Our dealers keep asking for a mid-range robot that reaches into an injection moulding machine from above, takes the part out, flips it and sets it on a conveyor. Think 300 a year, sold and installed by dealers, so price matters but it has to survive three shifts in a dusty, oily hall. The machines and conveyors fix the travel: 3,000 mm sideways, 550 mm in the demoulding direction, 1,200 mm vertical, and a 90° flip. It must reach at least 700 mm out from the front of whatever it travels on.

Payload is 10 kg, gripper included, with its centre of mass up to 50 mm from the mounting face. Open-mould time is money: a metre down in 0.7 s, the full sideways run in 2 s, one full cycle every 12 s. It should return to the same spot within 0.3 mm. Grippers need two vacuum and two pressure lines. Supply is 230 V three-phase, 2.6 kW, plus air at 6 bar. If power or air fails, arm and wrist stay where they are. The machine talks EUROMAP 67, and its "mould area free" signal must not depend on software.

It bolts to one existing pedestal beside the mould: a flat top with eight M12 bolts, two rows 210 mm apart, 160 mm pitch along the sideways travel. There's no second support, because the conveyor is there. Keep it under 2.3 m above the pedestal top, 4.5 m long with everything that moves, and 350 kg. Dealers lift it in one piece on a spreader with two hooks, and it should hang level. They also do the repairs on site, with hand tools.

The designer's answer:

**1. What the brief asks of the structure**

Three cases govern.
- The carriage stands at the far end of a beam held at one end only.
- The vertical arm brakes a 10 kg load just above the bottom of its stroke.
- The wrist holds that load level while the arm accelerates upward.

My mass estimates, to be confirmed on the scale, are: carriage 35 kg, demoulding arm 60 kg, vertical arm 26 kg. With payload the traverse moves 131 kg, the demoulding axis 96 kg and the vertical axis 36 kg. I call the axes Z (traverse), X (demoulding), Y (vertical) and C (flip).

**2. A beam on one pedestal**

The pedestal sits 1,150 mm left of the beam's middle, near the mould, so the free end reaches over the conveyor. From the seat's edge to the arm at the far end is 2,288 mm.

- The beam is a 270 × 170 × 4 mm S355 tube, with I of about 17 million mm⁴. Sag from the moving mass is 1,285 N × 2,288³ / (3 × 210,000 × 17 million) ≈ 1.4 mm.
- An aluminium beam of the same section would sag three times as much. Sag repeats, so teaching absorbs it.
- Five bulkheads keep the tube square. The rail seats reach the tube's corners, so the side walls carry the rails and the 4 mm roof flexes little.

**3. Rack for the long axis, belts for the short ones**

A belt over 3 m has a long span that stretches differently at each position. A rack is equally stiff everywhere, so Z gets six module 2 sections and a 25-tooth pinion. A set screw adjusts the backlash, drawn at 0.15 mm.

X and Y use open 50 mm AT5 belts, which are light, quiet and need no grease. Two idlers wrap each belt half round a 32-tooth pulley. Each belt is drawn to 1,300 N, so its two spans load the pulley with 2,600 N. A bridge with an outboard bearing keeps that load from hanging on the gearbox shaft alone.

| Axis | Motor, ratio | Rated force | Peak | Needed at peak |
|---|---|---|---|---|
| Z | 2.4 N m, 5:1 | 2.4 × 5 × 0.94 / 0.025 = 451 N | 1,350 N | 131 kg × 10 m/s² = 1,310 N |
| X | 2.4 N m, 7:1 | 2.4 × 7 × 0.94 / 0.0255 = 620 N, counted as 600 N | limited to 1,300 N | 96 kg × 13 m/s² = 1,250 N |
| Y | 3.2 N m, 5:1 | 3.2 × 5 × 0.94 / 0.0255 = 590 N, counted as 575 N | limited to 1,300 N | 36 kg × (20 + 9.8) m/s² = 1,073 N |

These needs leave out rotor inertia and friction, so Z will accelerate slightly below 10 m/s².

**4. The whole demoulding arm slides**

A fixed arm with a small carriage would move less mass, but would always stand out at full length, in the way of the crane. So the rails travel under the X arm and the blocks stay on the carriage. The arm is a 6063 extrusion with a 3.2 mm floor, thickened to 6 mm between each rail and its side wall.

At full reach the braking Y arm pulls with 1,073 N, 815 mm before the front Z rail. The rails are 200 mm apart, so the rear rail is lifted with 1,073 × 815 / 200 = 4.4 kN. The left rear block takes about 4 kN of it, because the arm stands nearly over the left pair. The X arm's weight and the payload's offset add to it. I choose size 25 ball blocks throughout and will check this load against the supplier's rating.

**5. One rigid vertical arm**

A telescopic arm would be lower, but adds rails, a belt and mass to the fastest axis. The headroom allows one piece: an 80 × 80 mm extrusion, 1,922 mm long, on one rail and two blocks.

The price is flexibility. With the arm down, 100 N sideways at the wrist bends the aluminium section by about 1.1 mm (100 × 1,632³ / (3 × 70,000 × 1.8 million)), so the controller must allow settling time.

The motor brake holds 6 × 5 / 0.0255 = 1,180 N against 353 N of weight, but only through the belt. So a clamp on the rail, closed by springs and opened by air, holds the arm with 750 N whenever the drives are off. I will check that force against the supplier's rating for a greased rail.

A crush absorber catches the arm at the bottom if the belt snaps while the drives are on and the clamp is open. A fall from the top brings 353 N × 1.29 m = 455 J, and a belt that snaps at full downward speed 36 × 3² / 2 + 353 × 1.06 ≈ 540 J. Crushing 60 mm at 8 kN would take only 480 J, so the absorber crushes 80 mm and takes 640 J. That makes the arm 30 mm longer. At full reach, though, those 8 kN would lift the rear Z rail with 8,000 × 815 / 200 = 33 kN. Whether blocks, screws and carriage bear that has to be worked out before release; if they don't, the absorber must be softer and longer.

**6. A flip with two positions needs no motor**

An electric wrist would add a motor at the end of the arm for positions nobody asked for. A 50 mm air cylinder drives a rack and a 30-tooth pinion instead. At 6 bar it gives 1,178 N × 30 mm = 35 N m, about 33 after seal drag. The load's centre lies 104 mm from the pivot and asks 10 × 29.8 × 0.104 = 31 N m. Adjustable shock absorbers with hard stops set both angles. Pilot check valves trap the air if the supply fails.

**7. Stopping, and freeing the mould**

A stop brakes the three motor axes under power first and removes power after 0.5 s. Z needs 2.5 / 10 = 0.25 s. A stop also dumps the air, which closes the rail clamp. A throttle in the clamp's port must delay it until the Y arm stands, after 3 / 20 = 0.15 s; to be tested. If the air supply fails, the dump valve's pressure switch must start the same stop, or the Y drive would pull against the clamp; to be tested too. Each servo module has a 47 Ω resistor: 400² / 47 = 3.4 kW, equal to Z's 1,350 N × 2.5 m/s.

Two switches see the arm up, and two see the carriage clear of the machine. Either pair frees the mould through a safety relay, past the controller.

**8. Cables and hoses**

Three energy chains carry cables and air from the cabinet behind the beam to the arms. Each motor has one hybrid cable. A bus cable serves a control card under the hood, so valve and wrist wiring stays on the arms. Four tool hoses end in couplings above the wrist.

**9. Making 300 a year**

- Beam: sawn tube with welded seats, stress relieved, then milled and ground. The seats need stock for that.
- Carriage: sand cast A356 with 1.5° draft. It joins walls, well and pedestal in one piece, and a die would not pay.
- X and Y profiles: extruded, then cut to length, with rail lands, shoulders, the X stops' notches and holes machined. The X section spans about 360 mm corner to corner and needs a large press.
- Drive plates and bridges: laser-cut outlines with milled seats.
- Hood, cabinet, brackets and guards: laser-cut sheet, mostly bent.
- Red drive covers and rear cap: ABS, thermoformed over male tools with 3° draft or more.
- Gears and racks: cut and hardened. Pins, bushes and idlers: turned.
- Bought: rails, blocks, rail clamp, motors, gearboxes, pulleys, belts, chains, valves and electrical units.

**10. Assembly and service**

1. Weld and machine the beam. Fit rails and rack, ream the rack's dowel holes in place, then add the cabinet.
2. Slide on the Z blocks. Bolt on the carriage with its X drive, then lower in the Z drive.
3. Fit the lifting brackets, which also carry the end buffers.
4. Slide in the X arm with its head, then fit its second stop and belt.
5. Add the Y drive. Open the rail clamp with air, slide in the Y arm and fit its belt, then the wrist.
6. Fit the hood and the upper chain brackets, then chains, cables and hoses. Test brake, stop circuit and interlock, and close the covers.

Screws on moving parts get threadlocker. The Z drive lifts out as a unit, a hatch opens over the control card, and each guide block has its grease nipple at its outer end.

**11. Check against the brief**

- Strokes 3,000, 550 and 1,200 mm, flip 90°: met.
- Reach: met, 780 mm from the beam's front to the vertical arm's middle, against 700 mm.
- Payload: to be tested. 31 of 33 N m leaves little for a heavier or longer gripper. Each 0.1 bar lost between supply and wrist takes another 0.6 N m; if the torque falls short, the controller must hold Y below 20 m/s².
- A metre down: 1/3 + 3/20 = 0.48 s. Full traverse: 3/2.5 + 2.5/10 = 1.45 s. Both to be tested with smooth ramps.
- 12 s cycle: the moves fit. At full strokes, one after another, Z, Y, X and flip take 2 × 1.45 + 4 × 0.55 + 4 × 0.48 + 2 × 0.59 = 8.2 s, which leaves 3.8 s for gripping and settling. Z averages 1,350 × √(1/12) = 390 N rms of 450 N. Heating to be tested.
- 0.3 mm repeatability: to be tested, approaching from one side to take up backlash.
- Height: met, 2.08 m above the pedestal with the arm up, under the 2.3 m allowed.
- Length: met, 4.0 m of 4.5 m. At the mould end the chain loop passes the beam's end by 0.2 m.
- Mass: budget 265 kg, but a piece-by-piece estimate is nearer 305 kg. Both are under 350 kg; to be weighed.
- Pedestal bolts (eight M12, rows 210 mm apart, 160 mm pitch), 50-pole EUROMAP 67 socket, four gripper lines (two vacuum, two pressure), hard-wired mould signal: met.
- 2.6 kW: to be tested. The motors' rated output alone is 2.5 kW, though they rarely peak together. At full acceleration Z alone takes 3.4 kW and Y 1,073 × 3 = 3.2 kW, and X often moves with Y. So the controller limits the draw of all three axes together to 2.4 kW, which leaves 0.2 kW for the 24 V units, at some cost in travel time.
- Power failure: the brake holds 3.3 times the loaded vertical arm's weight, and the rail clamp 2.1 times. The two level axes have no holding brake, so how far they coast is to be tested. The servo modules short their motor windings to slow them. Once stopped they stay: the beam's sag under the moving mass pulls the carriage along with only 1,285 × 1.5 × 1.4 / 2,288 ≈ 1.2 N, less than its wipers' drag. Air failure: leakage at the wrist to be tested.
- Level lifting: missed for now. The robot should hang level in only one pose: carriage 1,650 mm from home, X strapped 160 mm from home, Y fully down. Otherwise it can roll on its hooks. Transport locks must hold all three axes during the lift and fit only in this pose. A trial lift has to correct the pose before I can place them.
- On-site repair with hand tools: to be tried with a dealer.
- Three shifts in dust and oil: to be tested. The guide blocks have wipers, and the cabinet's fan draws its air through a filter mat behind a snap-on grille. The mat slows the air, so the cabinet may need a stronger fan.
- Price: not costed.

Two more weak spots. Y braking bends the beam by about 0.8 mm at the far end (720 N on the same lever), and at full reach the beam's twist adds to that. How long this takes to die out has to be measured there, and the controller must wait for it before the gripper closes or lets go. A belt that snaps while the drives are on drops the arm, even from a standstill, and the absorber catches it only at the bottom, so people must stay outside the fence. The brief names no fence, so I still have to ask whether every cell has one.

The model that follows doesn't have the transport locks yet. I won't release it until they are in.

design.py (build123d, millimetres) builds the pieces and their assembly, and ends with product, the parts list, where each made piece names the folder of its shop programs. Its other words: bodies: what moves as one, the first standing still; joins: how the copies of a body hold; joints: a tree, each at 0 in the pose drawn; stops: copies that meet at the end of a range; couples: gears, screws, belts and cables; cables: drawn only; order: each copy with the way it comes from, and how far; show: about six seconds of the product at work; stands: false if it is held, hung or bolted down; mounted: what a wall, door or bench holds; slings: cloth or cord fast to two bodies; yearly: how many are made in a year; spec: the ratings, loads, sizes and flows of such a product; drives: what moves each axis; tools: tool points with their payload; tolerances: datums, sizes and fits that matter, by piece. Part 1 of 6:

FILE: design.py
import functools
import math

from build123d import *


# Sizes count x from the middle of the arms, y from the middle of the beam and z from the top of the beam.

# ---- Axes
Z_STROKE, X_STROKE, Y_STROKE, C_STROKE = 3000, 550, 1200, 90
Z_BACK, X_BACK, Y_BACK = 1650, 85, 255  # how far each axis stands from its home end
OVERRUN = 8  # from a software limit to its buffer

# ---- Screws and fits
CLEAR = {3: 3.4, 4: 4.5, 5: 5.5, 6: 6.6, 8: 9, 12: 13.5}
SPOTFACE = {4: 8, 5: 10, 6: 11, 8: 15}
PITCH = {3: 0.5, 4: 0.7, 5: 0.8, 6: 1, 8: 1.25}
LEAD_IN, RUNNING, PRESS = 0.5, 0.05, 0.05
DOWEL, WASHER_T, RIVET_NUT, INSERT, CLINCH = 5, 1.6, (9, 15), (6, 8), 5.4
BIG_DOWEL, BIG_WASHER_T, BEARING_FLOAT = (8, 24), 2, 0.3  # the second bearing of a pair stops short of its shoulder

# ---- Ball guides, size 25 low: 23 wide, M6 screws every 60, blocks with four M6 on 35 x 35
RAIL_W, RAIL_H, RAIL_PITCH, RAIL_GRIP = 23, 18, 60, 9
BLOCK_L, BLOCK_W, BLOCK_H, BLOCK_GAP, BLOCK_HOLES, BLOCK_THREAD = 83, 48, 33, 7, 35, 10
DATUM_W, DATUM_H, NIPPLE_Z = 4, 3, 26  # rails and blocks are pushed against milled shoulders
NIPPLE_WAY = 16  # room for a grease gun's coupler; each block has its nipple in its outer end

# ---- Beam
BEAM_L, BEAM_W, BEAM_H, BEAM_R, BEAM_X = Z_STROKE + 800, 270, 170, 14, -58
BEAM_WALL, END_CAP_T = 4, 2
TUBE_L = BEAM_L - 2 * END_CAP_T
SEAT_T, RAIL_SEAT_W, RACK_SEAT_W = 8, 40, 20  # a rail seat reaches the tube's corner, so that the side wall carries it
Z_RAIL_L, Z_RAIL_Y = Z_STROKE + 460, 100
RAIL_SEAT_L = 29 * RAIL_PITCH  # the seats are in halves, as the beam is milled in two positions
LUG_L, LUG_W, LUG_Y = 28, 20, 97
LUG_X = TUBE_L / 2 - LUG_L / 2
PEDESTAL_X, PEDESTAL_Y, PEDESTAL_PITCH = -1150, 105, 160  # pedestal face, eight M12
PEDESTAL_SEAT = (540, 50, SEAT_T)
BULKHEADS, BULKHEAD_GAP, PLUG_WELD = range(-960, 1700, 660), 0.2, 14  # from the pedestal to the free end
BULKHEAD_FOOT, BULKHEAD_WAIST = (43, 16), (17, 11)
ZONE_CAM_X, ZONE_CAM_Y, ZONE_CAM_TOP, ZONE_CAM_T, ZONE_SCREW_Y, ZONE_SCREW_PITCH = (50, 1560), (27, 44, 72), 22, 1.5, 34, 360

# ---- Rack and pinion: module 2, 20 degrees
MODULE, BACKLASH = 2, 0.15
TOOTH = math.pi * MODULE
RACK_TEETH, RACK_COUNT, RACK_W, RACK_H, RACK_SCREW_Y, RACK_SCREW_PITCH, RACK_GRIP = 91, 6, 24, 20, 13, 150, 13.5
RACK_L = RACK_TEETH * TOOTH
RACK_DOWEL_PITCH = 2 * RACK_SCREW_PITCH
PINION_TEETH, PINION_W, PINION_HUB, PINION_L = 25, 20, 34, 37
PINION_R = MODULE * PINION_TEETH / 2

# ---- Lifting and stop brackets. A trial lift has yet to correct the pose, but the robot should hang level with Z as drawn, X strapped 160 from home and Y right down: its centre of gravity is then 100 under the hooks
EYE_X, EYE_Y, EYE_T = BEAM_L / 2 - 162, -15, 10
EYE_BASE, EYE_AT, EYE_R, EYE_HOLE, EYE_SHOULDER = (147, 90), (100, 70), 42, 58, 80
EYE_SCREWS = [(x, y) for x in (62, 127) for y in (-30, 30)]
Z_BUFFER, BUFFER, Z_BUFFER_AT = (30, 30, 8, 20), (20, 28, 6, 10), (-20, 53)  # a buffer's diameter, length, stud and stud length

# ---- Servo motors (70 spigot, 90 bolt circle, 19 x 40 shaft) and size 80 planetary gearboxes
MOTOR_W, MOTOR_SHIELD, MOTOR_SPIGOT, MOTOR_PCD, MOTOR_SHAFT, MOTOR_SHAFT_L = 86, 14, 70, 90, 19, 40
MOTOR_L = {"Z": 251, "X": 140, "Y": 165}  # the Y motor clears the X gearbox with the X buffer flat
MOTOR_SEAMS, MOTOR_PLUG = (0.55, 0.78), 0.61  # as shares of a motor's length
GEAR_D, GEAR_L, GEAR_FLANGE, GEAR_FLANGE_T = 80, 157, 100, 23
GEAR_SPIGOT, GEAR_PCD, GEAR_SHAFT, GEAR_SHAFT_L, GEAR_SHOULDER, GEAR_THREAD = 60, 70, 20, 53, 17, 14
HUB_D, HUB_L, HUB_Z, HUB_SCREW_X, HUB_WINDOW = 58, 22, -136, 18, (-28, 28, -133, -111, 4)
KEY_W, KEY_L, KEYWAY = 6, 28, 12.8  # DIN 6885
END_WASHER, PIN_THREAD = (30, 5, 13.5), 18  # diameter, thickness, countersink
Z_RATIO, X_RATIO, Y_RATIO = 5, 7, 5

# ---- Belt drive with an AT5 belt, the same on X and Y, measured from the pulley's axis on the face of its plate
PLATE_T, GEAR_GRIP, SPIGOT_SEAT = 15, 8.5, 4
PULLEY_TEETH, PULLEY_R, PULLEY_GROOVE, WHEEL_Z, WHEEL_W = 32, 24.85, (2.7, 50), 2, 56  # an AT5 groove's floor and angle
BELT_W, BELT_T, BELT_PITCH, BELT_TOOTH, BELT_Z = 50, 1.5, 5, 1.2, 5
REACHES = X_REACH, Y_REACH = 111, 151  # from the pulley's axis to the belt's straight run
IDLER_R, IDLER_FLANGE, IDLER_SHANK, IDLER_FIT, PIN_HEAD = 25, 27.5, 16, 0.02, (22, 3.5)
IDLER_Y = PULLEY_R + BELT_T + IDLER_R
IDLER_BEARING, IDLER_CHEEK, IDLER_SPACER_D, GROOVE = (15, 35, 11), 2.5, 20, (3.6, 1.5)
BRIDGE_Z, BRIDGE_T, BRIDGE_LIP, STUB_SHANK, STUB_COLLAR = WHEEL_W + 2 * WHEEL_Z, 12, (3, 31), 18, 28
ANCHOR_L, ANCHOR_GROOVES, ANCHOR_SLOT, CLAMP_W, CLAMP_T = 70, 14, 8, 72, 9
CLAMP_SCREWS = [(x, y) for x in (-31, 31) for y in (-28, -10, 10, 28)]

# ---- Carriage, a sand casting
CARRIAGE_X, CARRIAGE_Y, CARRIAGE_TOP, CARRIAGE_T = (-108, 292), (-135, 190), 130, 18
CAST_WALL, CAST_FLOOR, CAST_DRAFT, CAST_R, CAST_STOCK = 11, 14, 1.5, 4, 3
CARRIAGE_Z = SEAT_T + BLOCK_H
PARTING_Z, FLOOR_Z, DECK_Z = CARRIAGE_Z - CAST_STOCK, CARRIAGE_Z + CAST_FLOOR, CARRIAGE_Z + CARRIAGE_T
Z_BLOCKS = [(x, y) for x in (-23, 247) for y in (-Z_RAIL_Y, Z_RAIL_Y)]
X_RAIL_X = 75
DECK_X = (X_RAIL_X - BLOCK_W / 2, X_RAIL_X + BLOCK_W / 2)  # the pads of the X blocks
WALL_X, WALL_Z, WALL_SLOPE = 104, 87, 30
X_BLOCKS = [(x, y) for x in (-X_RAIL_X, X_RAIL_X) for y in (-88, 143)]
BLOCK_GRIP = 11.5
Z_DRIVE = (240, -PINION_R, 64)
Z_FLANGE, Z_WELL, Z_FLANGE_HOLE = (-68, 42, -44, 68), (-72, 45, -47, 71), 7.5  # about the pinion's axis
Z_FLANGE_SCREWS, Z_WELL_FLOOR = [(-58, -32), (-58, 20), (-20, 58), (30, 58)], Z_DRIVE[2] - PLATE_T
STOP_BOSS, STOP_BOSS_TOP = (-15, 15, -10, 60), 86
MESH_SCREW_X, MESH_SCREW_L, MESH_RIB = 247, 20, (12, 64)
ZONE_SWITCHES, ZONE_SEAT, SWITCH_GAP = [(165, 62), (195, 62)], (22, FLOOR_Z - 2), 2
CHAMBER_Z, CHAMBER_W, CHAMBER_Y, CHAMBER_R, CHAMBER_FLOOR = 2, 96, (-38, 21), 30, 2
CHAMBER_SCREWS, CHAMBER_GRIP, CHAMBER_PORT = [(-40, 11), (40, 11)], 33, (-8, 18)
GREASER_Y, GREASER_Z, GREASER_BLOCK, GREASER_OUT = -45, 88, (38, 56, 24), 22
GREASER_SCREWS, GREASER_PORT = [(-19, 17), (19, 17)], 7
WING_TIP, WING_Y, WING_ROOM, WING_RIB = -303, 40, (-286, 50), (-125, -208, 90)
WING_SEAT = (-238, CARRIAGE_Y[1] - CAST_STOCK, 95)  # milled flat for the Z chain bracket: right end, face and top

# ---- X arm
ARM_Z = DECK_Z + BLOCK_H
ARM_FRONT, ARM_REAR, ARM_SLANT = -352, 1040, 31
ARM_HALF, ARM_KEEL, ARM_BAND, ARM_TOP = 122, 102, (135, 158), 377
ARM_WALL, RIB_H, RIB_W, ROOF_RIB_X = 3.2, 11, 12, 42
ARM_PAD, STOP_PAD_W = 2, 16  # the milled pads stand proud of the floor
ARM_SOLE = 6  # the floor is thicker between each rail and its side wall
ARM_PORTS = [(x, z) for x in (-108, 108) for z in (138, 364)]
X_RAIL_L, X_RAIL_Y = 1380, 342
HOOD_T, HOOD_Z, HOOD_CREASE, HOOD_TOP, HOOD_ROOF, HOOD_NOTCH = 2, 171, 385, 464, 57, -275
HOOD_SCREWS, HOOD_SCREW_Z = (-150, 330, 810), 184
HOOD_PORTS, HOOD_PORT = ((0, -230), (-8, 555)), 50  # cable ways in the roof
MOTOR_PORT = (50, 32)  # the Y motor's cable and plug pass the left shoulder here
HATCH, HATCH_WAY, HATCH_SCREWS = (108, 210), (94, 170), (50, 190)  # over the control card
CAP_T, CAP_H, CAP_EDGE, CAP_RIB, CAP_RIB_PITCH, REAR_PLATE_T = 2.7, 99, 5, 4, 48, 8
CAP_SCREWS, CAP_SPACER_L, CAP_WASHER_T = (132, 228), 85, 1.5
CAP_SEAT = REAR_PLATE_T + CAP_SPACER_L + CAP_T
X_STOP, X_STOP_SCREWS = (30, 56, 30), (26, 44)
CARD, CARD_Y, CARD_HOLE_Y, CARD_LIFT = (96, 150, 1.6), -60, 68, 10

# ---- X drive: it stands upright on the carriage's wing, and its belt runs on edge along the arm's band
X_BELT_Z = sum(ARM_BAND) / 2
X_DRIVE = (-250, 115, X_BELT_Z + BELT_Z + BELT_W / 2)
X_BELT_X, X_PLATE_Z = X_DRIVE[0] + X_REACH, X_DRIVE[2] + PLATE_T
X_PLATE, WING_GAUGE, DOWEL_SLOT = (-49, 101, -71, 71), 126, 2  # about the pulley's axis
WING_SCREWS, WING_DOWELS = ([(x, s * WING_GAUGE / 2) for x in places for s in (-1, 1)] for places in ((-36, 26), (-5,)))
X_ANCHORS, X_ANCHOR_TAIL, X_ANCHOR_RELIEF, X_ANCHOR_SLOTS = (-240, 890), (22, 70), 2, (52, 76)
X_COVER_AT, X_COVER_L, X_COVER_W, X_COVER_Z, X_COVER_R, X_COVER_EDGE = (-135, 345), 280, 165, (155, 430), 70, 25
X_COVER_WAYS = [(1, 77, 252), (-1, 20, 270), (-1, 137, 252)]  # notches for the tray in front and the chain behind: end, depth and top
X_COVER_TABS, X_COVER_SCREWS, X_COVER_SCREW_IN = (270, 350, 26), (285, 335), 27

# ---- Head
HEAD_T, HEAD_X, HEAD_Z, HEAD_WEB = 25, (-150, 132), (66, 470), 9
HEAD_Y = ARM_FRONT - HEAD_T
Y_BLOCKS, Y_BLOCK_SEAT = (160, 400), (-BLOCK_W / 2, BLOCK_W / 2 + 1, -48, 48)
RAIL_CLAMP, RAIL_CLAMP_Z, RAIL_CLAMP_SEAT, RAIL_CLAMP_PORT = (50, 76), 268, (-39, 39, -32, 32), (-32, 17)  # length and width; it sits between the Y blocks
HEAD_POCKETS = [(-98, 98, 214, 298), (-60, 56, 280, 366), (54, 98, 126, 240), (-98, -34, 112, 178), (-98, -34, 330, 428), (54, 98, 378, 455)]
Y_DRIVE = (-208, HEAD_Y - PLATE_T, 290)
Y_PLATE_SCREWS, Y_PLATE_POCKET = [(-135, 205), (-135, 445), (-78, 195), (-78, 445)], 12
Y_PLATE_RELIEF = (-74, 470)  # lets the upper belt clamp pass
Y_STOP, Y_STOP_X, Y_STOP_LUG, Y_STOP_SCREWS = (24, 200, 25), 38, (60, 12), (50, 120)
Y_STOP_Z = (HEAD_Z[0] + Y_STOP[1] - Y_STOP_LUG[0], HEAD_Z[1] - Y_STOP[1] + Y_STOP_LUG[0])
CRUSH = (24, 114, 8, 12)  # the crush absorber's diameter, length, stud and stud length
SWITCH_X, SWITCH_Y, SWITCH_Z, SWITCH_SPAN, SWITCH_BAR = 52, -429, (180, 204), (6, 362), (-452, -410)  # behind the way of the Y chain
SWITCH_SCREWS = [(74, 110), (74, 320)]
COVER_H, COVER_T, COVER_EDGE, COVER_OPEN = 123, 3, 46, -86
DRAFT, SKIRT, RIM_GAP = 3, 8, 0.5  # a formed cover runs on below its rim, and is trimmed just clear of its seat
COVER_OUTLINE = [(20, 172, 60), (-195, 172, 200), (-385, 192, 100), (-313, 585, 125), (-200, 628, 200), (20, 628, 60)]
SCOOP_AT, SCOOP_FLOOR, SCOOP_R, SCOOP_DEPTH, SCOOP_BLEND = (-480, 680), 262, 100, 36, 5
COVER_STEP = (-188, 157, 100)  # left edge, lower edge, height
COVER_POSTS, POST_D, POST_PILOT = [(-295, 270), (-115, 555), (-160, 235)], 16, (3.8, 20)

# ---- Y arm
Y_W, Y_TOP, Y_FOOT = 80, 1625, -297
Y_MID = HEAD_Y - BLOCK_H - Y_W / 2
Y_FRONT = Y_MID - Y_W / 2
Y_WALL, Y_CORNER, Y_LAND = 9.5, 33, 3
SLOT_X, SLOT_MOUTH, SLOT_W, SLOT_LIP, SLOT_DEPTH = 20, 6, 11, 2, 7
Y_RAIL_L = 1880
Y_ANCHORS, Y_ANCHOR_EAR, Y_ANCHOR_SCREW = (Y_FOOT + ANCHOR_L / 2, Y_TOP - 43), (38, 58, 10), 20
TOP_PLATE_T, FOOT_PLATE_T, Y_BUFFER_Y = 10, 15, -392
CAM, CAM_Y, CAM_Z, CAM_SCREW = (52, 65, 8), 16, (-55, 1472), 18
VALVE_T, VALVE_Z, VALVE_MAST, VALVE_HALF, VALVE_RIGHT, VALVE_LIP = 3, (742, 1030), (35, 1143), 66, 143, 68
VALVE_PLATE_SCREWS = (760, 885, 1022)
VALVE_LIP_HOLES = [(11, 838), (38, 809), (11, 793), (38, 764)]
VALVE_COVER_D, VALVE_COVER_NOSE, VALVE_COVER_RISE = 142, 24, 33
VALVE_COVER_SCREWS = [(-58, 785), (-58, 1000), (58, 785), (58, 905)]
VALVES_AT, EJECTORS_AT, VALVE_SCREW = (0, 960), (-44, 830), (46, 35)
GUARD_T, GUARD_D, GUARD_Z, GUARD_FLARE, GUARD_WING, GUARD_TAB = 1.5, 35, (-205, 717), ((37, -20), (120, -152)), 50, 16
COUPLINGS, TIE_MOUNTS = (13, 30, 47, 64), (34, 71)

# ---- Energy chains: pitch, width, height, links in the bend, in the fixed leg, in the moving leg
Z_CHAIN, X_CHAIN, Y_CHAIN = (62, 90, 48, 6, 12, 14), (56, 90, 48, 9, 6, 4), (47, 80, 34, 9, 14, 8)
CHAIN_FLOOR, CHAIN_HOLES, CHAIN_GAUGE = 6, (-5, 25), 44
Z_LOOP_X, Z_LANE, Z_CHAIN_SEAT = -1185, 245, 90
X_LOOP_Y, X_LANE, X_CHAIN_SEAT = 804, -219, 519
Y_LOOP_Z, Y_LANE = 1323, 98
BRACKET_T, CARRIER_T, CARRIER_R = 3, 5, 8
TRAY_X, TRAY_T, TRAY_OUT, TRAY_SCREW_Z, TRAY_SCREW_PITCH = (-1950, -400), 2, 305, -115, 360
Z_BRACKET_SCREWS = [(-282, 60), (-256, 60)]
X_TRAY_Y, X_TRAY_NECK, X_TRAY_WIDE, X_TRAY_LIP, X_TRAY_WEB = (90, 640), -205, 420, (500, 20), 240
X_TRAY_SCREWS = [(-160, 100), (-160, 135), (-192, 170)]
CRANE_Y, CRANE_D, CRANE_TOP, CRANE_BASE_T, CRANE_SCREWS = 500, 118, 571, 6, (645, 735)
POST_Y, POST_X, POST_Z, POST_KNEE, POST_TOP = -282, (-52, 154), (472, 643), (84, 554), 808
POST_STAYS, POST_FOOT = [(-22, 452), (22, 452)], 18

# ---- Wrist
CAP_Z = Y_FOOT - FOOT_PLATE_T
WRIST_CAP_T, WRIST_W, WRIST_D, WRIST_NOSE, PIVOT_Z = 22, 58, 56, 34, -527
WRIST_Z = CAP_Z - WRIST_CAP_T
WRIST_STEP, WRIST_LUG = (3, 9), (-146, -180, 16)
CHEEK_PLATE, CHEEK_PLATE_AT, CHEEK_RECESS = (48, 1, 4), (20, 38), 0.5  # side, thickness and corner; its middle behind and above the pivot
THROTTLE_D, THROTTLE_OUT, THROTTLE_L, THROTTLE_REACH = 13, 28, 36, 24
WRIST_SCREWS = [(x, y) for x in (-23, 23) for y in (-22, 22)]
BORE, BORE_L, ROD, ROD_SEAT, PISTON_L, PISTON_SPARE, PISTON_GAP, PISTON_WELL = 50, 100, 22, 5, 24, 10, 0.2, 10
C_TEETH, C_WIDTH, C_FLAT, RACK_LINE, FORK_W = 30, 24, 24, 7, 30
CAP_SPIGOT, FORK_BACK, RACK_FLAT, MAGNET = 8, 3, 26, (40, 48, 4)
ROD_BUSH, ROD_RELIEF = (32, 45), 24
# Grooves: root diameter, width and the depth of their middle
CAP_GROOVE, PISTON_GROOVE, BAND_GROOVE, ROD_GROOVE, WIPER_GROOVE = (46.8, 2.7, 4), (45.8, 3.4, 8.7), (47, 8, 17.5), (26, 3.4, 5.7), (26, 3.4, 16.7)
C_R = MODULE * C_TEETH / 2
PIVOT_Y = Y_MID - RACK_LINE - C_R
PISTON_Z = WRIST_Z - BORE_L + PISTON_SPARE + PISTON_L
ROD_Z = PISTON_Z - PISTON_L + ROD_SEAT
PISTON_STROKE = round(math.radians(C_STROKE) * C_R, 2)
RACK_END, RACK_GAPS = -600, range(-11, 4)
WRIST_PORTS, PORT_Y, WRIST_SWITCHES, WRIST_SWITCH_X = (-13, -94), 10, (-32, -79), 20
AXLE_BEARING, AXLE_FIT, AXLE_BODY, AXLE_WELL, AXLE_FLANGE_T, AXLE_SPACER_D = (12, 28, 8), 0.01, 16, (19, 4), 2, 15
DAMPER, DAMPER_RISE, DAMPER_HEEL = (12, 50), 46, (20, 15)  # one above the pivot, one behind the rack
SWIVEL, SWIVEL_SCREW = (C_WIDTH, 44, 16), 12
TOOL_W, TOOL_T, TOOL_TOP, TOOL_HEEL, TOOL_TIP, TOOL_POCKET = 68, 14, 72, -72, -96, 5
TOOL_FACE = C_FLAT + SWIVEL[2] + TOOL_T

# ---- Control cabinet
CABINET_X, CABINET_BACK, CABINET_Z, CABINET_T = (-300, 700), 515, (-145, -25), 2
CABINET_BOLTS = [(x, z) for x in (-250, 10, 330, 600) for z in (-50, -105)]
LID_T, LID_SCREWS, LID_TOP_Y, LID_BACK_Z = 1.5, (-240, 200, 640), 150, -127
UNIT_Y, UNIT_SCREW = 380, 30
UNITS = {  # x of each copy, width, depth, height
    "Servo module": ((-190, -110, -30), 70, 170, 110),
    "Controller": ((115,), 150, 130, 65),
    "Interlock relay": ((210,), 22.5, 100, 112),
    "Power supply": ((260,), 60, 125, 110),
    "Safety relay": ((325,), 45, 100, 112),
    "Contactor": ((385,), 45, 85, 92),
    "Circuit breaker": ((450,), 54, 85, 78),
    "Braking resistor": ((510, 560, 610), 40, 170, 22),
}
PANEL_Z, LID_EARTH_AT, EARTH_WASHER_T, EARTH_LUG_T = sum(CABINET_Z) / 2, (540, 185), 0.6, 0.8
EARTHED = [(name, k) for name in ("Servo module", "Power supply") for k in range(len(UNITS[name][0]))]
UNIT_STUD, UNIT_EARTH = (-48, 24), (-10, 30)  # such a unit's earth stud, aside and ahead of its front, and its earth terminal, aside and above the floor
EARTH_AT = [(610, 170), LID_EARTH_AT] + [(UNITS[name][0][k] + UNIT_STUD[0], UNIT_Y - UNITS[name][2] / 2 - UNIT_STUD[1]) for name, k in EARTHED]
MOTOR_GLANDS, GLANDS = [(y, -120) for y in (255, 222, 189)], [(y, -84) for y in (189, 217, 245, 273)]
MAINS_AT, PENDANT_AT, EUROMAP_AT, VENTS_AT = (672, 170), (672, 215), (662, 300), (664, 435)  # in the floor
FAN_Y, MAIN_SWITCH_Y, HANDLE_T, REGULATOR_Y, DUMP_Y = 355, 400, 6, 450, 413
FILTER_FOOT, FILTER_T = 2, 12  # thickness of the fan's filter under its screws, and in all
EUROMAP_HOLES, FAN_HOLES, SWITCH_HOLES, REGULATOR_HOLES = (42, 92), 71.5, 36, 28  # the EUROMAP 67 socket has a size 32 A housing
EUROMAP_SCREWS = [(i * EUROMAP_HOLES[0] / 2, j * EUROMAP_HOLES[1] / 2) for i in (-1, 1) for j in (-1, 1)]
AIR_HOLES = [(REGULATOR_Y + s * REGULATOR_HOLES / 2, PANEL_Z) for s in (-1, 1)] + [(DUMP_Y, PANEL_Z + s * REGULATOR_HOLES / 2) for s in (-1, 1)]

TOP = -(PIVOT_Z + TOOL_TIP)  # the beam's top above the lowest point, the tool plate's tip
UP, DOWN, LEFT, RIGHT, FRONT, BACK = (0, 0, 1), (0, 0, -1), (-1, 0, 0), (1, 0, 0), (0, -1, 0), (0, 1, 0)
STANDING = (Align.CENTER, Align.CENTER, Align.MIN)
HANGING = (Align.CENTER, Align.CENTER, Align.MAX)


# ================================================================ Sketching aids
def bend_points(a, b, c, r):
    """Start, middle and end of the arc of radius r that rounds the corner a-b-c."""
    u, v = (a - b).normalized(), (c - b).normalized()
    half = math.radians(u.get_angle(v)) / 2
    return b + u * (r / math.tan(half)), b + (u + v).normalized() * (r / math.sin(half) - r), b + v * (r / math.tan(half))


def outline(points):
    """A face through the corners (x, y) or (x, y, radius)."""
    spots = [Vector(*p[:2]) for p in points]
    corners = [bend_points(spots[k - 1], b, spots[(k + 1) % len(spots)], p[2]) if len(p) > 2 else (b,) for k, (b, p) in enumerate(zip(spots, points))]
    edges = []
    for before, here in zip(corners[-1:] + corners, corners):
        if (here[0] - before[-1]).length > 1e-6:
            edges.append(Edge.make_line(before[-1], here[0]))
        if len(here) > 1:
            edges.append(Edge.make_three_point_arc(*here))
    face = Face(Wire(edges))
    return face if face.normal_at().Z > 0 else -face


def pad(x0, x1, y0, y1, r=0):
    """A rectangle between those edges, with corners of radius r."""
    return outline([(x, y, r)[:3 if r else 2] for x, y in ((x0, y0), (x1, y0), (x1, y1), (x0, y1))])


def mirrored(half):
    """The corners of a symmetric outline from those of its right half."""
    return half + [(-p[0], *p[1:]) for p in reversed(half) if p[0]]


def inset(points, d):
    """The corners of an anticlockwise outline, moved inward by d."""
    spots = [Vector(*p[:2]) for p in points]
    lefts = [Vector(0, 0, 1).cross(b - a).normalized() for a, b in zip(spots, spots[1:] + spots[:1])]
    moved = [spot + (m + n) * (d / (1 + m.dot(n))) for spot, m, n in zip(spots, lefts[-1:] + lefts, lefts)]
    return [(q.X, q.Y, *(r - d for r in p[2:])) for q, p in zip(moved, points)]


def strip(points, t):
    """The section of a bent sheet: one face runs through the points, the metal lies to their left; a third number is an inside radius other than t."""
    spots = [Vector(*p[:2]) for p in points]
    lefts = [Vector(0, 0, 1).cross(b - a).normalized() for a, b in zip(spots, spots[1:])]
    near, far = [], []
    for k, (spot, p) in enumerate(zip(spots, points)):
        m, n = lefts[max(k - 1, 0)], lefts[min(k, len(lefts) - 1)]
        other, r, turn = spot + (m + n) * (t / (1 + m.dot(n))), p[2] if len(p) > 2 else t, m.cross(n).Z
        near.append((spot.X, spot.Y, r + t * (turn > 0))[:3 if turn else 2])
        far.append((other.X, other.Y, r + t * (turn < 0))[:3 if turn else 2])
    return outline(near + far[::-1])


def flange(wall, a, b, angle, t, reach, r=None):
    """Bends a flange off the edge a-b of the sheet that lies on the plane wall, to the edge's left, with an inside radius of r, or t.
    reach is its flat length, or its corners along and away from the edge. Gives the flange's own plane."""
    start, end = wall.from_local_coords(a), wall.from_local_coords(b)
    along, span, r = (end - start).normalized(), (end - start).length, r or t
    axis = Axis(start + wall.z_dir * (t + r if angle > 0 else -r), along if angle > 0 else -along)
    revolve(Face(Wire.make_polygon([start, end, end + wall.z_dir * t, start + wall.z_dir * t])), axis, abs(angle))
    turned = Vector(Vertex(start).rotate(axis, abs(angle)))
    plane = Plane(turned, along, wall.z_dir.rotate(Axis((0, 0, 0), along), angle))
    extrude(plane * (outline(reach) if isinstance(reach, list) else pad(0, span, 0, reach)), t, plane.z_dir)
    return plane


def gear(teeth, module):
    """Involute teeth of 20 degrees, the first on the x axis."""
    pitch, base = module * teeth / 2, module * teeth / 2 * math.cos(math.radians(20))
    root, tip, width = pitch - 1.25 * module, pitch + module, math.pi / 2 * module - BACKLASH / 2

    def involute(r):
        return math.tan(angle := math.acos(min(base / r, 1))) - angle

    def flank(k, side, r):
        angle = 2 * math.pi * k / teeth + side * (width / (2 * pitch) + involute(pitch) - involute(r))
        return Vector(r * math.cos(angle), r * math.sin(angle))

    edges, foot = [], max(base, root)
    for k in range(teeth):
        rise, fall = ([flank(k, side, r) for r in (foot, (foot + tip) / 2, tip)] for side in (-1, 1))
        gap = [fall[0], flank(k, 1, root), flank(k + 1, -1, root), flank(k + 1, -1, foot)]
        crest = Vector(tip, 0).rotate(Axis.Z, 360 * k / teeth)
        edges += [Edge.make_three_point_arc(*arc) for arc in (rise, (rise[2], crest, fall[2]), fall[::-1])]
        edges += [Edge.make_line(p, q) for p, q in zip(gap, gap[1:]) if (q - p).length > 1e-6]
    return Face(Wire(edges))


def rack_gap():
    """One gap of a rack whose pitch line is the x axis and whose teeth point to +y."""
    half, lean = (TOOTH + BACKLASH) / 4, math.tan(math.radians(20))
    return outline(mirrored([(half - 1.25 * MODULE * lean, -1.25 * MODULE), (half + 1.25 * MODULE * lean, 1.25 * MODULE)]))


def turned(profile):
    """The face that is revolved about z, from corners (radius, z)."""
    return Plane.XZ * outline(profile)


def groove(r, size):
    """The corners of a groove in a face of radius r, from the top down."""
    root, width, middle = size
    return [(r, width / 2 - middle), (root / 2, width / 2 - middle), (root / 2, -width / 2 - middle), (r, -width / 2 - middle)]


def row(pitch, count):
    return [(k - (count - 1) / 2) * pitch for k in range(count)]


def square(side, x=0, y=0):
    return [(x + i * side / 2, y + j * side / 2) for i in (-1, 1) for j in (-1, 1)]


def rail_holes(length):
    return row(RAIL_PITCH, int((length - 40) // RAIL_PITCH) + 1)


def facing(way, x=0, y=0, z=0, along=None):
    """The place at (x, y, z) whose own z points that way; its own x is level, or along."""
    return Plane((x, y, z), along or (RIGHT if way[0] == 0 else (0, way[0], 0)), way).location


def idlers(reach):
    """Where the two idlers of a belt drive stand."""
    return [(reach - BELT_T - IDLER_R, s * IDLER_Y) for s in (-1, 1)]


def loop_radius(chain):
    return chain[0] / (2 * math.sin(math.pi / 2 / chain[3]))


def slant(z):
    """The y of the X arm's slanted rear end at that height."""
    return ARM_REAR - (z - ARM_Z) * math.tan(math.radians(ARM_SLANT))


def up_slope(z):
    """How far up the slanted rear end that height lies."""
    return (z - ARM_Z) / math.cos(math.radians(ARM_SLANT))


Z_LOOP_Z = Z_CHAIN_SEAT + Z_CHAIN[2] / 2 - loop_radius(Z_CHAIN)
X_LOOP_Z = X_CHAIN_SEAT + X_CHAIN[2] / 2 - loop_radius(X_CHAIN)
Y_LOOP_Y = Y_FRONT + Y_CHAIN[2] / 2 + loop_radius(Y_CHAIN)
TRAY_Z = Z_LOOP_Z - loop_radius(Z_CHAIN) - Z_CHAIN[2] / 2
X_TRAY_Z = X_PLATE_Z + CARRIER_T
POST_BACK = Y_LOOP_Y + loop_radius(Y_CHAIN) + Y_CHAIN[2] / 2
Z_CHAIN_HOLES = [[Z_LOOP_X + links * Z_CHAIN[0] - h for h in CHAIN_HOLES] for links in Z_CHAIN[4:]]  # fixed end, moving end
X_CHAIN_HOLES = [[X_LOOP_Y - links * X_CHAIN[0] + h for h in CHAIN_HOLES] for links in X_CHAIN[4:]]
Y_CHAIN_HOLES = [[(Y_LANE + x, Y_LOOP_Z - links * Y_CHAIN[0] + h) for h in CHAIN_HOLES for x in row(CHAIN_GAUGE, 2)] for links in Y_CHAIN[4:]]
TRAY_SCREWS = [sum(TRAY_X) / 2 + x for x in row(TRAY_SCREW_PITCH, 5)]
RACK_PLACES, RACK_SCREWS = row(RACK_L, RACK_COUNT), row(RACK_SCREW_PITCH, 4)
RACK_DOWELS = row(RACK_DOWEL_PITCH, 2)
ZONE_SCREWS = [sum(ZONE_CAM_X) / 2 + x for x in row(ZONE_SCREW_PITCH, 5)]
GEAR_SCREWS, MOTOR_SCREWS = square(GEAR_PCD / math.sqrt(2)), square(MOTOR_PCD / math.sqrt(2))
X_STOPS = ((STOP_BOSS[2] - X_BACK - OVERRUN - BUFFER[1], -1), (STOP_BOSS[3] + X_STROKE - X_BACK + OVERRUN + BUFFER[1], 1))
Y_STOP_HOLES = [Y_STOP_Z[0] - s for s in Y_STOP_SCREWS] + [Y_STOP_Z[1] + s for s in Y_STOP_SCREWS]
HEAD_DOWELS, HEAD_DOWEL_DEPTH = [(x, ARM_Z + RIB_H / 2) for x in (-X_RAIL_X, X_RAIL_X)], 10
# The belt pulls the fixed X anchor against its screws; the anchor that is set stands in the middle of its slots
X_ANCHOR_SCREWS = [y + s * (slot + lean) for y, s, lean in zip(X_ANCHORS, (-1, 1), (0, -ANCHOR_SLOT / 2)) for slot in X_ANCHOR_SLOTS]
Y_ANCHOR_SCREWS = [z + s * Y_ANCHOR_SCREW for z in Y_ANCHORS for s in (-1, 1)]
X_TENSION = ((X_BELT_X + GROOVE[1] - ARM_HALF) / 2, X_BELT_Z)
Y_BELT_X, Y_BELT_Y = Y_DRIVE[0] + Y_REACH, Y_DRIVE[1] - BELT_Z - BELT_W / 2
Y_TENSION = ((Y_BELT_X + GROOVE[1] - Y_W / 2) / 2, Y_BELT_Y)
GUARD_SCREWS = [(x, z) for x in (-SLOT_X, SLOT_X) for z in (GUARD_Z[0] - 14, GUARD_Z[1] + 14)]
REAR_SCREWS = [(x, up_slope(z) - 4) for x, z in ARM_PORTS]
SHOULDER = facing((HOOD_CREASE - HOOD_TOP, 0, ARM_HALF - HOOD_ROOF), -(ARM_HALF + HOOD_ROOF) / 2, MOTOR_PORT[0], (HOOD_TOP + HOOD_CREASE) / 2, BACK)
HATCH_HOLES = [(x, y) for x in row(HATCH_SCREWS[0], 2) for y in row(HATCH_SCREWS[1], 2)]
PILLAR_L, STAY_L = HOOD_TOP - HOOD_T - ARM_TOP, POST_Y - ARM_FRONT


# ================================================================ Beam and what is fixed to it
def make_beam():
    """Steel tube that carries the traverse; the origin is the middle of its top."""
    with BuildPart() as beam:
        with BuildSketch(Plane.YZ), Locations((0, -BEAM_H / 2)):
            RectangleRounded(BEAM_W, BEAM_H, BEAM_R)
            RectangleRounded(BEAM_W - 2 * BEAM_WALL, BEAM_H - 2 * BEAM_WALL, BEAM_R - BEAM_WALL, mode=Mode.SUBTRACT)
        extrude(amount=TUBE_L / 2, both=True)
        with Locations([(s * (EYE_X + x), EYE_Y + y) for s in (-1, 1) for x, y in EYE_SCREWS]):
            Hole(CLEAR[8] / 2, 2 * BEAM_WALL)
        with GridLocations(2 * LUG_X, 2 * LUG_Y, 2, 2):
            Hole(CLEAR[6] / 2, 2 * BEAM_WALL)
        with Locations(facing(DOWN, PEDESTAL_X, 0, -BEAM_H)), GridLocations(PEDESTAL_PITCH, 2 * PEDESTAL_Y, 4, 2):
            Hole(12 / 2, 2 * BEAM_WALL)
        with Locations([(x, s * Z_RAIL_Y) for x in BULKHEADS for s in (-1, 1)]):
            Hole(PLUG_WELD / 2)  # the plug welds that fill these holes are left out
        with Locations([(x - BEAM_X, ZONE_SCREW_Y) for x in ZONE_SCREWS]):
            Hole(5 / 2, 2 * BEAM_WALL)
        with Locations([facing(BACK, x - BEAM_X, BEAM_W / 2, z) for x, z in CABINET_BOLTS + [(x, TRAY_SCREW_Z) for x in TRAY_SCREWS]]):
            Hole(RIVET_NUT[0] / 2, 2 * BEAM_WALL)
        with Locations([(x, s * Z_RAIL_Y) for s in (-1, 1) for x in rail_holes(Z_RAIL_L)] + [(x + s, RACK_SCREW_Y) for x in RACK_PLACES for s in RACK_SCREWS]):
            Hole(6 / 2, 2 * BEAM_WALL)  # the seats' threads run on through the tube
        with Locations([(x + s, RACK_SCREW_Y) for x in RACK_PLACES for s in RACK_DOWELS]):
            Hole(BIG_DOWEL[0] / 2, 2 * BEAM_WALL)
    return beam.part


def make_bulkhead():
    """Cross that keeps the tube square under the arm's overhang; its feet are plug welded to roof and floor."""
    wide, high = (size / 2 - BEAM_WALL - BULKHEAD_GAP for size in (BEAM_W, BEAM_H))
    (sole, heel), (across, up) = BULKHEAD_FOOT, BULKHEAD_WAIST
    quarter = [(wide, high - heel), (wide, high, BEAM_R - BEAM_WALL + 1), (wide - sole, high)]
    with BuildPart() as bulkhead:
        half = [(0, -up, 10)] + [(x, -y, *r) for x, y, *r in reversed(quarter)] + [(across, 0, 10)] + quarter + [(0, up, 10)]
        extrude(outline(mirrored(half)), BEAM_WALL)
    return bulkhead.part


def make_rail_seat():
    """The rail is pushed against the shoulder, which lies toward the middle of the beam."""
    edge, inner = RAIL_W / 2, RAIL_W / 2 + DATUM_W
    with BuildPart() as seat:
        section = [(inner - RAIL_SEAT_W, 0), (inner, 0), (inner, SEAT_T + DATUM_H), (edge, SEAT_T + DATUM_H), (edge, SEAT_T), (inner - RAIL_SEAT_W, SEAT_T)]
        extrude(Plane.YZ * outline(section), RAIL_SEAT_L / 2, both=True)
        with Locations([(x, 0) for x in rail_holes(RAIL_SEAT_L)]):
            Hole(6 / 2)
    return seat.part


def make_rack_seat():
    racks = row(RACK_L, RACK_COUNT // 2)
    with BuildPart() as seat:
        Box(int(len(racks) * RACK_L), RACK_SEAT_W, SEAT_T, align=STANDING)
        with Locations([(x + s, 0) for x in racks for s in RACK_SCREWS]):
            Hole(6 / 2)
        with Locations([(x + s, 0) for x in racks for s in RACK_DOWELS]):
            Hole(BIG_DOWEL[0] / 2)
    return seat.part


def make_rack():
    """One section of the traverse rack; the origin lies on the pitch line, and both ends are cut through a gap."""
    with BuildPart() as rack:
        with BuildSketch():
            add(pad(-RACK_L / 2 + 0.1, RACK_L / 2 - 0.1, -MODULE, RACK_W - MODULE))
            with GridLocations(TOOTH, 0, RACK_TEETH + 1, 1):
                add(rack_gap(), rotation=180, mode=Mode.SUBTRACT)
        extrude(amount=RACK_H)
        with Locations([(x, RACK_SCREW_Y, RACK_H) for x in RACK_SCREWS]):
            CounterBoreHole(CLEAR[6] / 2, SPOTFACE[6] / 2, RACK_H - RACK_GRIP)
        with Locations([(x, RACK_SCREW_Y) for x in RACK_DOWELS]):
            Hole(BIG_DOWEL[0] / 2)  # two dowels, reamed with the seat once the section is set by a tooth gauge, keep its pitch and depth
    return rack.part


def make_pedestal_seat():
    """Welded under a corner of the beam, so that the web bears on it; it takes the pedestal's M12 bolts."""
    with BuildPart() as seat:
        Box(*PEDESTAL_SEAT, align=STANDING)
        with GridLocations(PEDESTAL_PITCH, 0, 4, 1):
            Hole(12 / 2)
    return seat.part


def make_zone_cam():
    """Lies under the zone switches wherever the carriage is clear of the moulding machine."""
    (foot, web, edge), top, middle = ZONE_CAM_Y, ZONE_CAM_TOP - ZONE_CAM_T, sum(ZONE_CAM_X) / 2
    with BuildPart() as cam:
        extrude(Plane.YZ * strip([(foot, 0), (web, 0), (web, top), (edge, top)], ZONE_CAM_T), ZONE_CAM_X[1] - middle, both=True)
        with Locations([(x - middle, ZONE_SCREW_Y) for x in ZONE_SCREWS]):
            Hole(CLEAR[5] / 2)
    return cam.part


def make_end_cap():
    with BuildPart() as cap:
        with BuildSketch():
            RectangleRounded(BEAM_W, BEAM_H, BEAM_R)
        extrude(amount=END_CAP_T)
    return cap.part


def make_end_cap_lug():
    with BuildPart() as lug:
        Box(LUG_L, LUG_W, SEAT_T, align=HANGING)
        Hole(6 / 2)
    return lug.part


def make_eye_base():
    with BuildPart() as base:
        extrude(pad(-6, EYE_BASE[0], -EYE_BASE[1] / 2, EYE_BASE[1] / 2, 3), EYE_T)
        with Locations(EYE_SCREWS):
            Hole(CLEAR[8] / 2)
    return base.part


def make_lifting_eye():
    x, z = EYE_AT
    with BuildPart() as eye:
        with BuildSketch():
            add(outline([(EYE_T, EYE_T), (x + EYE_R, EYE_T), (x + EYE_R, z), (x - EYE_R / 2, z + EYE_R * math.cos(math.pi / 6)), (x - EYE_R - 20, EYE_SHOULDER, 30), (EYE_T, EYE_SHOULDER)]))
            with Locations(EYE_AT):
                Circle(EYE_R)
                Circle(EYE_HOLE / 2, mode=Mode.SUBTRACT)
        extrude(amount=EYE_T)
    return eye.part


def make_stop_plate():
    half = EYE_BASE[1] / 2 - 5
    with BuildPart() as plate:
        extrude(outline(mirrored([(half, EYE_T), (half, EYE_SHOULDER + 2, 14)])), EYE_T)
        with Locations(Z_BUFFER_AT):
            Hole(CLEAR[8] / 2)
    return plate.part


def make_nut_plate():
    """Spreads a lifting bracket's pull inside the beam."""
    with BuildPart() as plate:
        extrude(pad(EYE_SCREWS[0][0] - 16, EYE_SCREWS[-1][0] + 16, -EYE_BASE[1] / 2, EYE_BASE[1] / 2, 3), EYE_T)
        with Locations(EYE_SCREWS):
            Hole(8 / 2)
    return plate.part


def make_chain_tray():
    """Trough behind the beam in which the Z chain lies."""
    floor, middle = TRAY_Z - TRAY_T, sum(TRAY_X) / 2
    with BuildPart() as tray:
        extrude(Plane.YZ * strip([(BEAM_W / 2, TRAY_SCREW_Z + 14), (BEAM_W / 2, floor), (TRAY_OUT, floor), (TRAY_OUT, floor + 24)], TRAY_T), (TRAY_X[1] - TRAY_X[0]) / 2, both=True)
        with Locations([facing(BACK, x - middle, BEAM_W / 2, TRAY_SCREW_Z) for x in TRAY_SCREWS]):
            Hole(CLEAR[6] / 2, 5)
        with Locations([(x - middle, Z_LANE, floor) for x in Z_CHAIN_HOLES[0]]):
            Hole(CLEAR[5] / 2, 5)
    return tray.part


# ================================================================ Control cabinet
def make_cabinet():
    """Front wall and floor, with a lip at each edge for the lid. Mains, pendant and machine are connected from below, beside the air outlet."""
    (low, high), t, back = CABINET_Z, CABINET_T, CABINET_BACK - LID_T
    with BuildPart() as body:
        section = strip([(LID_TOP_Y + 10, high - LID_T), (BEAM_W / 2, high - LID_T), (BEAM_W / 2, low), (back, low), (back, LID_BACK_Z + 10)], t)
        extrude(Plane.YZ.offset(CABINET_X[0]) * section, CABINET_X[1] - CABINET_X[0])
        with Locations([facing(BACK, x, BEAM_W / 2, z) for x, z in CABINET_BOLTS]):
            Hole(CLEAR[6] / 2, 4)
        with Locations([(x, UNIT_Y + y, low) for unit in UNITS.values() for x in unit[0] for y in (-UNIT_SCREW, UNIT_SCREW)]):
            Hole(CLEAR[4] / 2, 4)
        with Locations([(*at, low) for at in EARTH_AT]):
            Hole(CLEAR[5] / 2, 4)
        with BuildSketch(Plane.XY.offset(low)):
            with Locations(MAINS_AT, PENDANT_AT):
                Circle(16.4 / 2)
            with Locations(EUROMAP_AT):
                RectangleRounded(48, 74, 3)
                with Locations(EUROMAP_SCREWS):
                    Circle(CLEAR[4] / 2)
            with Locations(VENTS_AT), GridLocations(0, 10, 1, 12):
                SlotOverall(52, 5)
        extrude(amount=t, mode=Mode.SUBTRACT)
        with Locations([(x, LID_TOP_Y, high - LID_T) for x in LID_SCREWS]):
            Hole(3.2 / 2, 4)
        with Locations([facing(BACK, x, back, LID_BACK_Z) for x in LID_SCREWS]):
            Hole(3.2 / 2, 4)
    return body.part


def cabinet_section():
    low, high = CABINET_Z
    return outline([(CABINET_BACK, low), (CABINET_BACK, high, 2 * LID_T), (BEAM_W / 2, high), (BEAM_W / 2, low)])


def make_cabinet_lid():
    with BuildPart() as lid:
        extrude(Plane.YZ.offset(CABINET_X[0] + 0.5) * strip([(CABINET_BACK, CABINET_Z[0]), (CABINET_BACK, CABINET_Z[1]), (BEAM_W / 2 + 1, CABINET_Z[1])], LID_T), CABINET_X[1] - CABINET_X[0] - 1)
        with Locations([(x, LID_TOP_Y, CABINET_Z[1]) for x in LID_SCREWS]):
            Hole(5 / 2, 4)
        with Locations([facing(BACK, x, CABINET_BACK, LID_BACK_Z) for x in LID_SCREWS]):
            Hole(5 / 2, 4)
        with Locations((*LID_EARTH_AT, CABINET_Z[1])):
            Hole(CLEAR[5] / 2, 4)
    return lid.part


def make_cabinet_gland_end():
    """Left end: cable glands, the fan's inlet and the holes for the filter regulator and the dump valve."""
    with BuildPart() as end:
        with BuildSketch():
            add(cabinet_section())
            with Locations(GLANDS):
                Circle(16.4 / 2, mode=Mode.SUBTRACT)
            with Locations(MOTOR_GLANDS):
                Circle(20.4 / 2, mode=Mode.SUBTRACT)
            with Locations(AIR_HOLES + square(FAN_HOLES, FAN_Y, PANEL_Z)):
                Circle(CLEAR[4] / 2, mode=Mode.SUBTRACT)
            with Locations((FAN_Y, PANEL_Z)), GridLocations(0, 9, 1, 7):
                SlotOverall(62, 5, mode=Mode.SUBTRACT)
        extrude(amount=CABINET_T)
    return end.part


def make_cabinet_switch_end():
    """Right end, plain but for the main switch."""
    with BuildPart() as end:
        with BuildSketch():
            add(cabinet_section())
            with Locations((MAIN_SWITCH_Y, PANEL_Z)):
                Circle(23 / 2, mode=Mode.SUBTRACT)
                with GridLocations(SWITCH_HOLES, SWITCH_HOLES, 2, 2):
                    Circle(CLEAR[4] / 2, mode=Mode.SUBTRACT)
        extrude(amount=CABINET_T)
    return end.part


# ================================================================ Carriage and traverse drive
def gearbox_seat():
    """Cuts the recess that centres a gearbox, and the holes for its shaft and screws, into a plate whose shaft side is z = 0."""
    Hole(GEAR_SHAFT / 2 + 5)
    with Locations(facing(DOWN, z=-PLATE_T)):
        Hole(GEAR_SPIGOT / 2, SPIGOT_SEAT)
        Cone(GEAR_SPIGOT / 2, GEAR_SPIGOT / 2 + LEAD_IN, LEAD_IN, align=HANGING, mode=Mode.SUBTRACT)
    with Locations(GEAR_SCREWS):
        CounterBoreHole(CLEAR[6] / 2, SPOTFACE[6] / 2, PLATE_T - GEAR_GRIP)

def cast_pocket(*edges):
    """A hollow in the carriage's pattern, with draft and a fillet round its floor."""
    with BuildPart() as pocket:
        extrude(Plane.XY.offset(FLOOR_Z) * pad(*edges, 10), X_DRIVE[2], taper=-CAST_DRAFT)
        fillet(pocket.faces().sort_by(Axis.Z)[0].edges(), CAST_R)
    return pocket.part


def cast_rib(left, right, top):
    """The section of a rib on the carriage's floor."""
    lean, toe = (top - FLOOR_Z) * math.tan(math.radians(2 * CAST_DRAFT)), 2 * CAST_R
    foot = [(left - toe, FLOOR_Z), (left - toe, CARRIAGE_Z), (right + toe, CARRIAGE_Z), (right + toe, FLOOR_Z)]
    return Plane.XZ * outline([*foot, (right + lean, FLOOR_Z, CAST_R), (right, top, 2), (left, top, 2), (left - lean, FLOOR_Z, CAST_R)])


def carriage_casting():
    """The carriage as it leaves the sand: a floor with two pads, walls round the traverse drive on the right, and a wing with the X drive's pedestal on the left."""
    (left, right), (front, back), (toe, knee, rise), (room, half) = CARRIAGE_X, CARRIAGE_Y, WING_RIB, WING_ROOM
    lean, deck, top = math.tan(math.radians(CAST_DRAFT)), DECK_Z + CAST_STOCK, X_DRIVE[2] + CAST_STOCK
    crest, edge = WALL_X + (CARRIAGE_TOP - WALL_Z) * math.tan(math.radians(WALL_SLOPE)), right + CAST_STOCK + lean * (CARRIAGE_TOP - PARTING_Z)
    with BuildPart() as casting:
        raised = [(edge, CARRIAGE_TOP), (crest, CARRIAGE_TOP, CAST_R), (WALL_X, WALL_Z, 10), (WALL_X - 1, deck, CAST_R)]
        channel = [(DECK_X[0], deck), (DECK_X[0] - 3, FLOOR_Z, CAST_R), (3 - DECK_X[0], FLOOR_Z, CAST_R), (-DECK_X[0], deck)]
        wing = [(toe, deck, 30), (knee, rise, 10), (knee - 2 * lean * (top - rise), top), (WING_TIP, top)]
        extrude(Plane.XZ.offset(-back) * outline([(WING_TIP, PARTING_Z), (edge, PARTING_Z), *raised, *channel, *wing]), back - front)
        add(cast_pocket(X_RAIL_X, right - CAST_WALL, front + CAST_WALL, back - CAST_WALL), mode=Mode.SUBTRACT)
        add(cast_pocket(room, left - CAST_R, X_DRIVE[1] - half, X_DRIVE[1] + half), mode=Mode.SUBTRACT)
        extrude(Pos(0, back) * cast_rib(X_RAIL_X - 10, WALL_X + CAST_R, deck), back - front, FRONT)
        extrude(Pos(MESH_SCREW_X, Z_DRIVE[1] + Z_FLANGE[2]) * cast_rib(-MESH_RIB[0] / 2, MESH_RIB[0] / 2, MESH_RIB[1]), Z_DRIVE[1] + Z_FLANGE[2] - front, FRONT)
        plan = [(WING_TIP, WING_Y, 12), (left, WING_Y, 12), (left, front, 8), (edge, front, 5), (edge, back, 5), (WING_TIP, back, 12)]
        extrude(Plane.XY.offset(PARTING_Z) * outline(plan), top - PARTING_Z, taper=CAST_DRAFT, mode=Mode.INTERSECT)
        boss = extrude(Plane.XY.offset(FLOOR_Z) * pad(*STOP_BOSS, 6), STOP_BOSS_TOP - FLOOR_Z, taper=CAST_DRAFT)
        near = boss.bounding_box().add(1)
        fillet([line for line in casting.edges().filter_by(Plane.XY) if near.min.X < line.center().X < near.max.X and near.min.Y < line.center().Y < near.max.Y], CAST_R)
    return casting.part


def make_carriage():
    """Z blocks below, X blocks between the deck's two shoulders, a well for the traverse drive in the raised side, and the X drive on the wing."""
    (_, right), (front, back), (x, y, _), (end, face, high) = CARRIAGE_X, CARRIAGE_Y, Z_DRIVE, WING_SEAT
    with BuildPart() as carriage:
        add(carriage_casting())
        split(bisect_by=Plane.YZ.offset(right), keep=Keep.BOTTOM)
        split(bisect_by=Plane.XY.offset(X_DRIVE[2]), keep=Keep.BOTTOM)
        # The front Z blocks lie against the rim that is left; the rear ones find their place on the rail
        extrude(Plane.XY.offset(CARRIAGE_Z) * pad(WING_TIP, right, -Z_RAIL_Y - BLOCK_W / 2, back), -CAST_STOCK, mode=Mode.SUBTRACT)
        for s in (-1, 1):
            extrude(Plane.XY.offset(DECK_Z) * pad(*sorted((s * (DECK_X[0] - 5), s * DECK_X[1])), front, back), CAST_STOCK, mode=Mode.SUBTRACT)
        extrude(Plane.XY.offset(high) * pad(WING_TIP - 10, end, face, face + 30, 10), PARTING_Z - high, mode=Mode.SUBTRACT)
        extrude(Pos(x, y, Z_WELL_FLOOR) * pad(*Z_WELL, 11), CARRIAGE_TOP, mode=Mode.SUBTRACT)
        with Locations((x, y, Z_WELL_FLOOR)):
            Hole(CHAMBER_R)
            with Locations(Z_FLANGE_SCREWS):
                Hole(6 / 2)
            with Locations(CHAMBER_SCREWS):
                Hole(4 / 2)
        with Locations([(*hole, DECK_Z) for block in Z_BLOCKS for hole in square(BLOCK_HOLES, *block)]):
            CounterBoreHole(CLEAR[6] / 2, SPOTFACE[6] / 2, CARRIAGE_T - BLOCK_GRIP)
        with Locations([facing(DOWN, *hole, CARRIAGE_Z) for block in X_BLOCKS for hole in square(BLOCK_HOLES, *block)]):
            CounterBoreHole(CLEAR[6] / 2, SPOTFACE[6] / 2, CARRIAGE_T - BLOCK_GRIP, CARRIAGE_T)
        with Locations([(*switch, FLOOR_Z) for switch in ZONE_SWITCHES]):
            CounterBoreHole(12 / 2, ZONE_SEAT[0] / 2, FLOOR_Z - ZONE_SEAT[1])
        with Locations(X_DRIVE):
            with Locations(WING_SCREWS):
                Hole(6 / 2, 20)
            with Locations(WING_DOWELS):
                Hole(BIG_DOWEL[0] / 2, BIG_DOWEL[1] / 2 + 3)
        with Locations([facing(BACK, hole[0], face, hole[1]) for hole in Z_BRACKET_SCREWS]):
            Hole(5 / 2, 15)
        with Locations(facing(FRONT, MESH_SCREW_X, front, Z_WELL_FLOOR + PLATE_T / 2)):
            CounterBoreHole(6 / 2, CLEAR[6] / 2, y + Z_WELL[2] - front - MESH_SCREW_L, y - front)
        with Locations([facing(RIGHT, right, GREASER_Y + v, GREASER_Z + w) for v, w in GREASER_SCREWS]):
            Hole(4 / 2, CAST_WALL + 2)
    return carriage.part


def make_z_flange():
    """Lifts out of the carriage with gearbox, motor and pinion; a set screw moves it in its wide holes to set the backlash."""
    with BuildPart() as plate:
        extrude(pad(*Z_FLANGE, 10), PLATE_T)
        with Locations(facing(DOWN)):
            gearbox_seat()
        with Locations(Z_FLANGE_SCREWS):
            Hole(Z_FLANGE_HOLE / 2)
    return plate.part
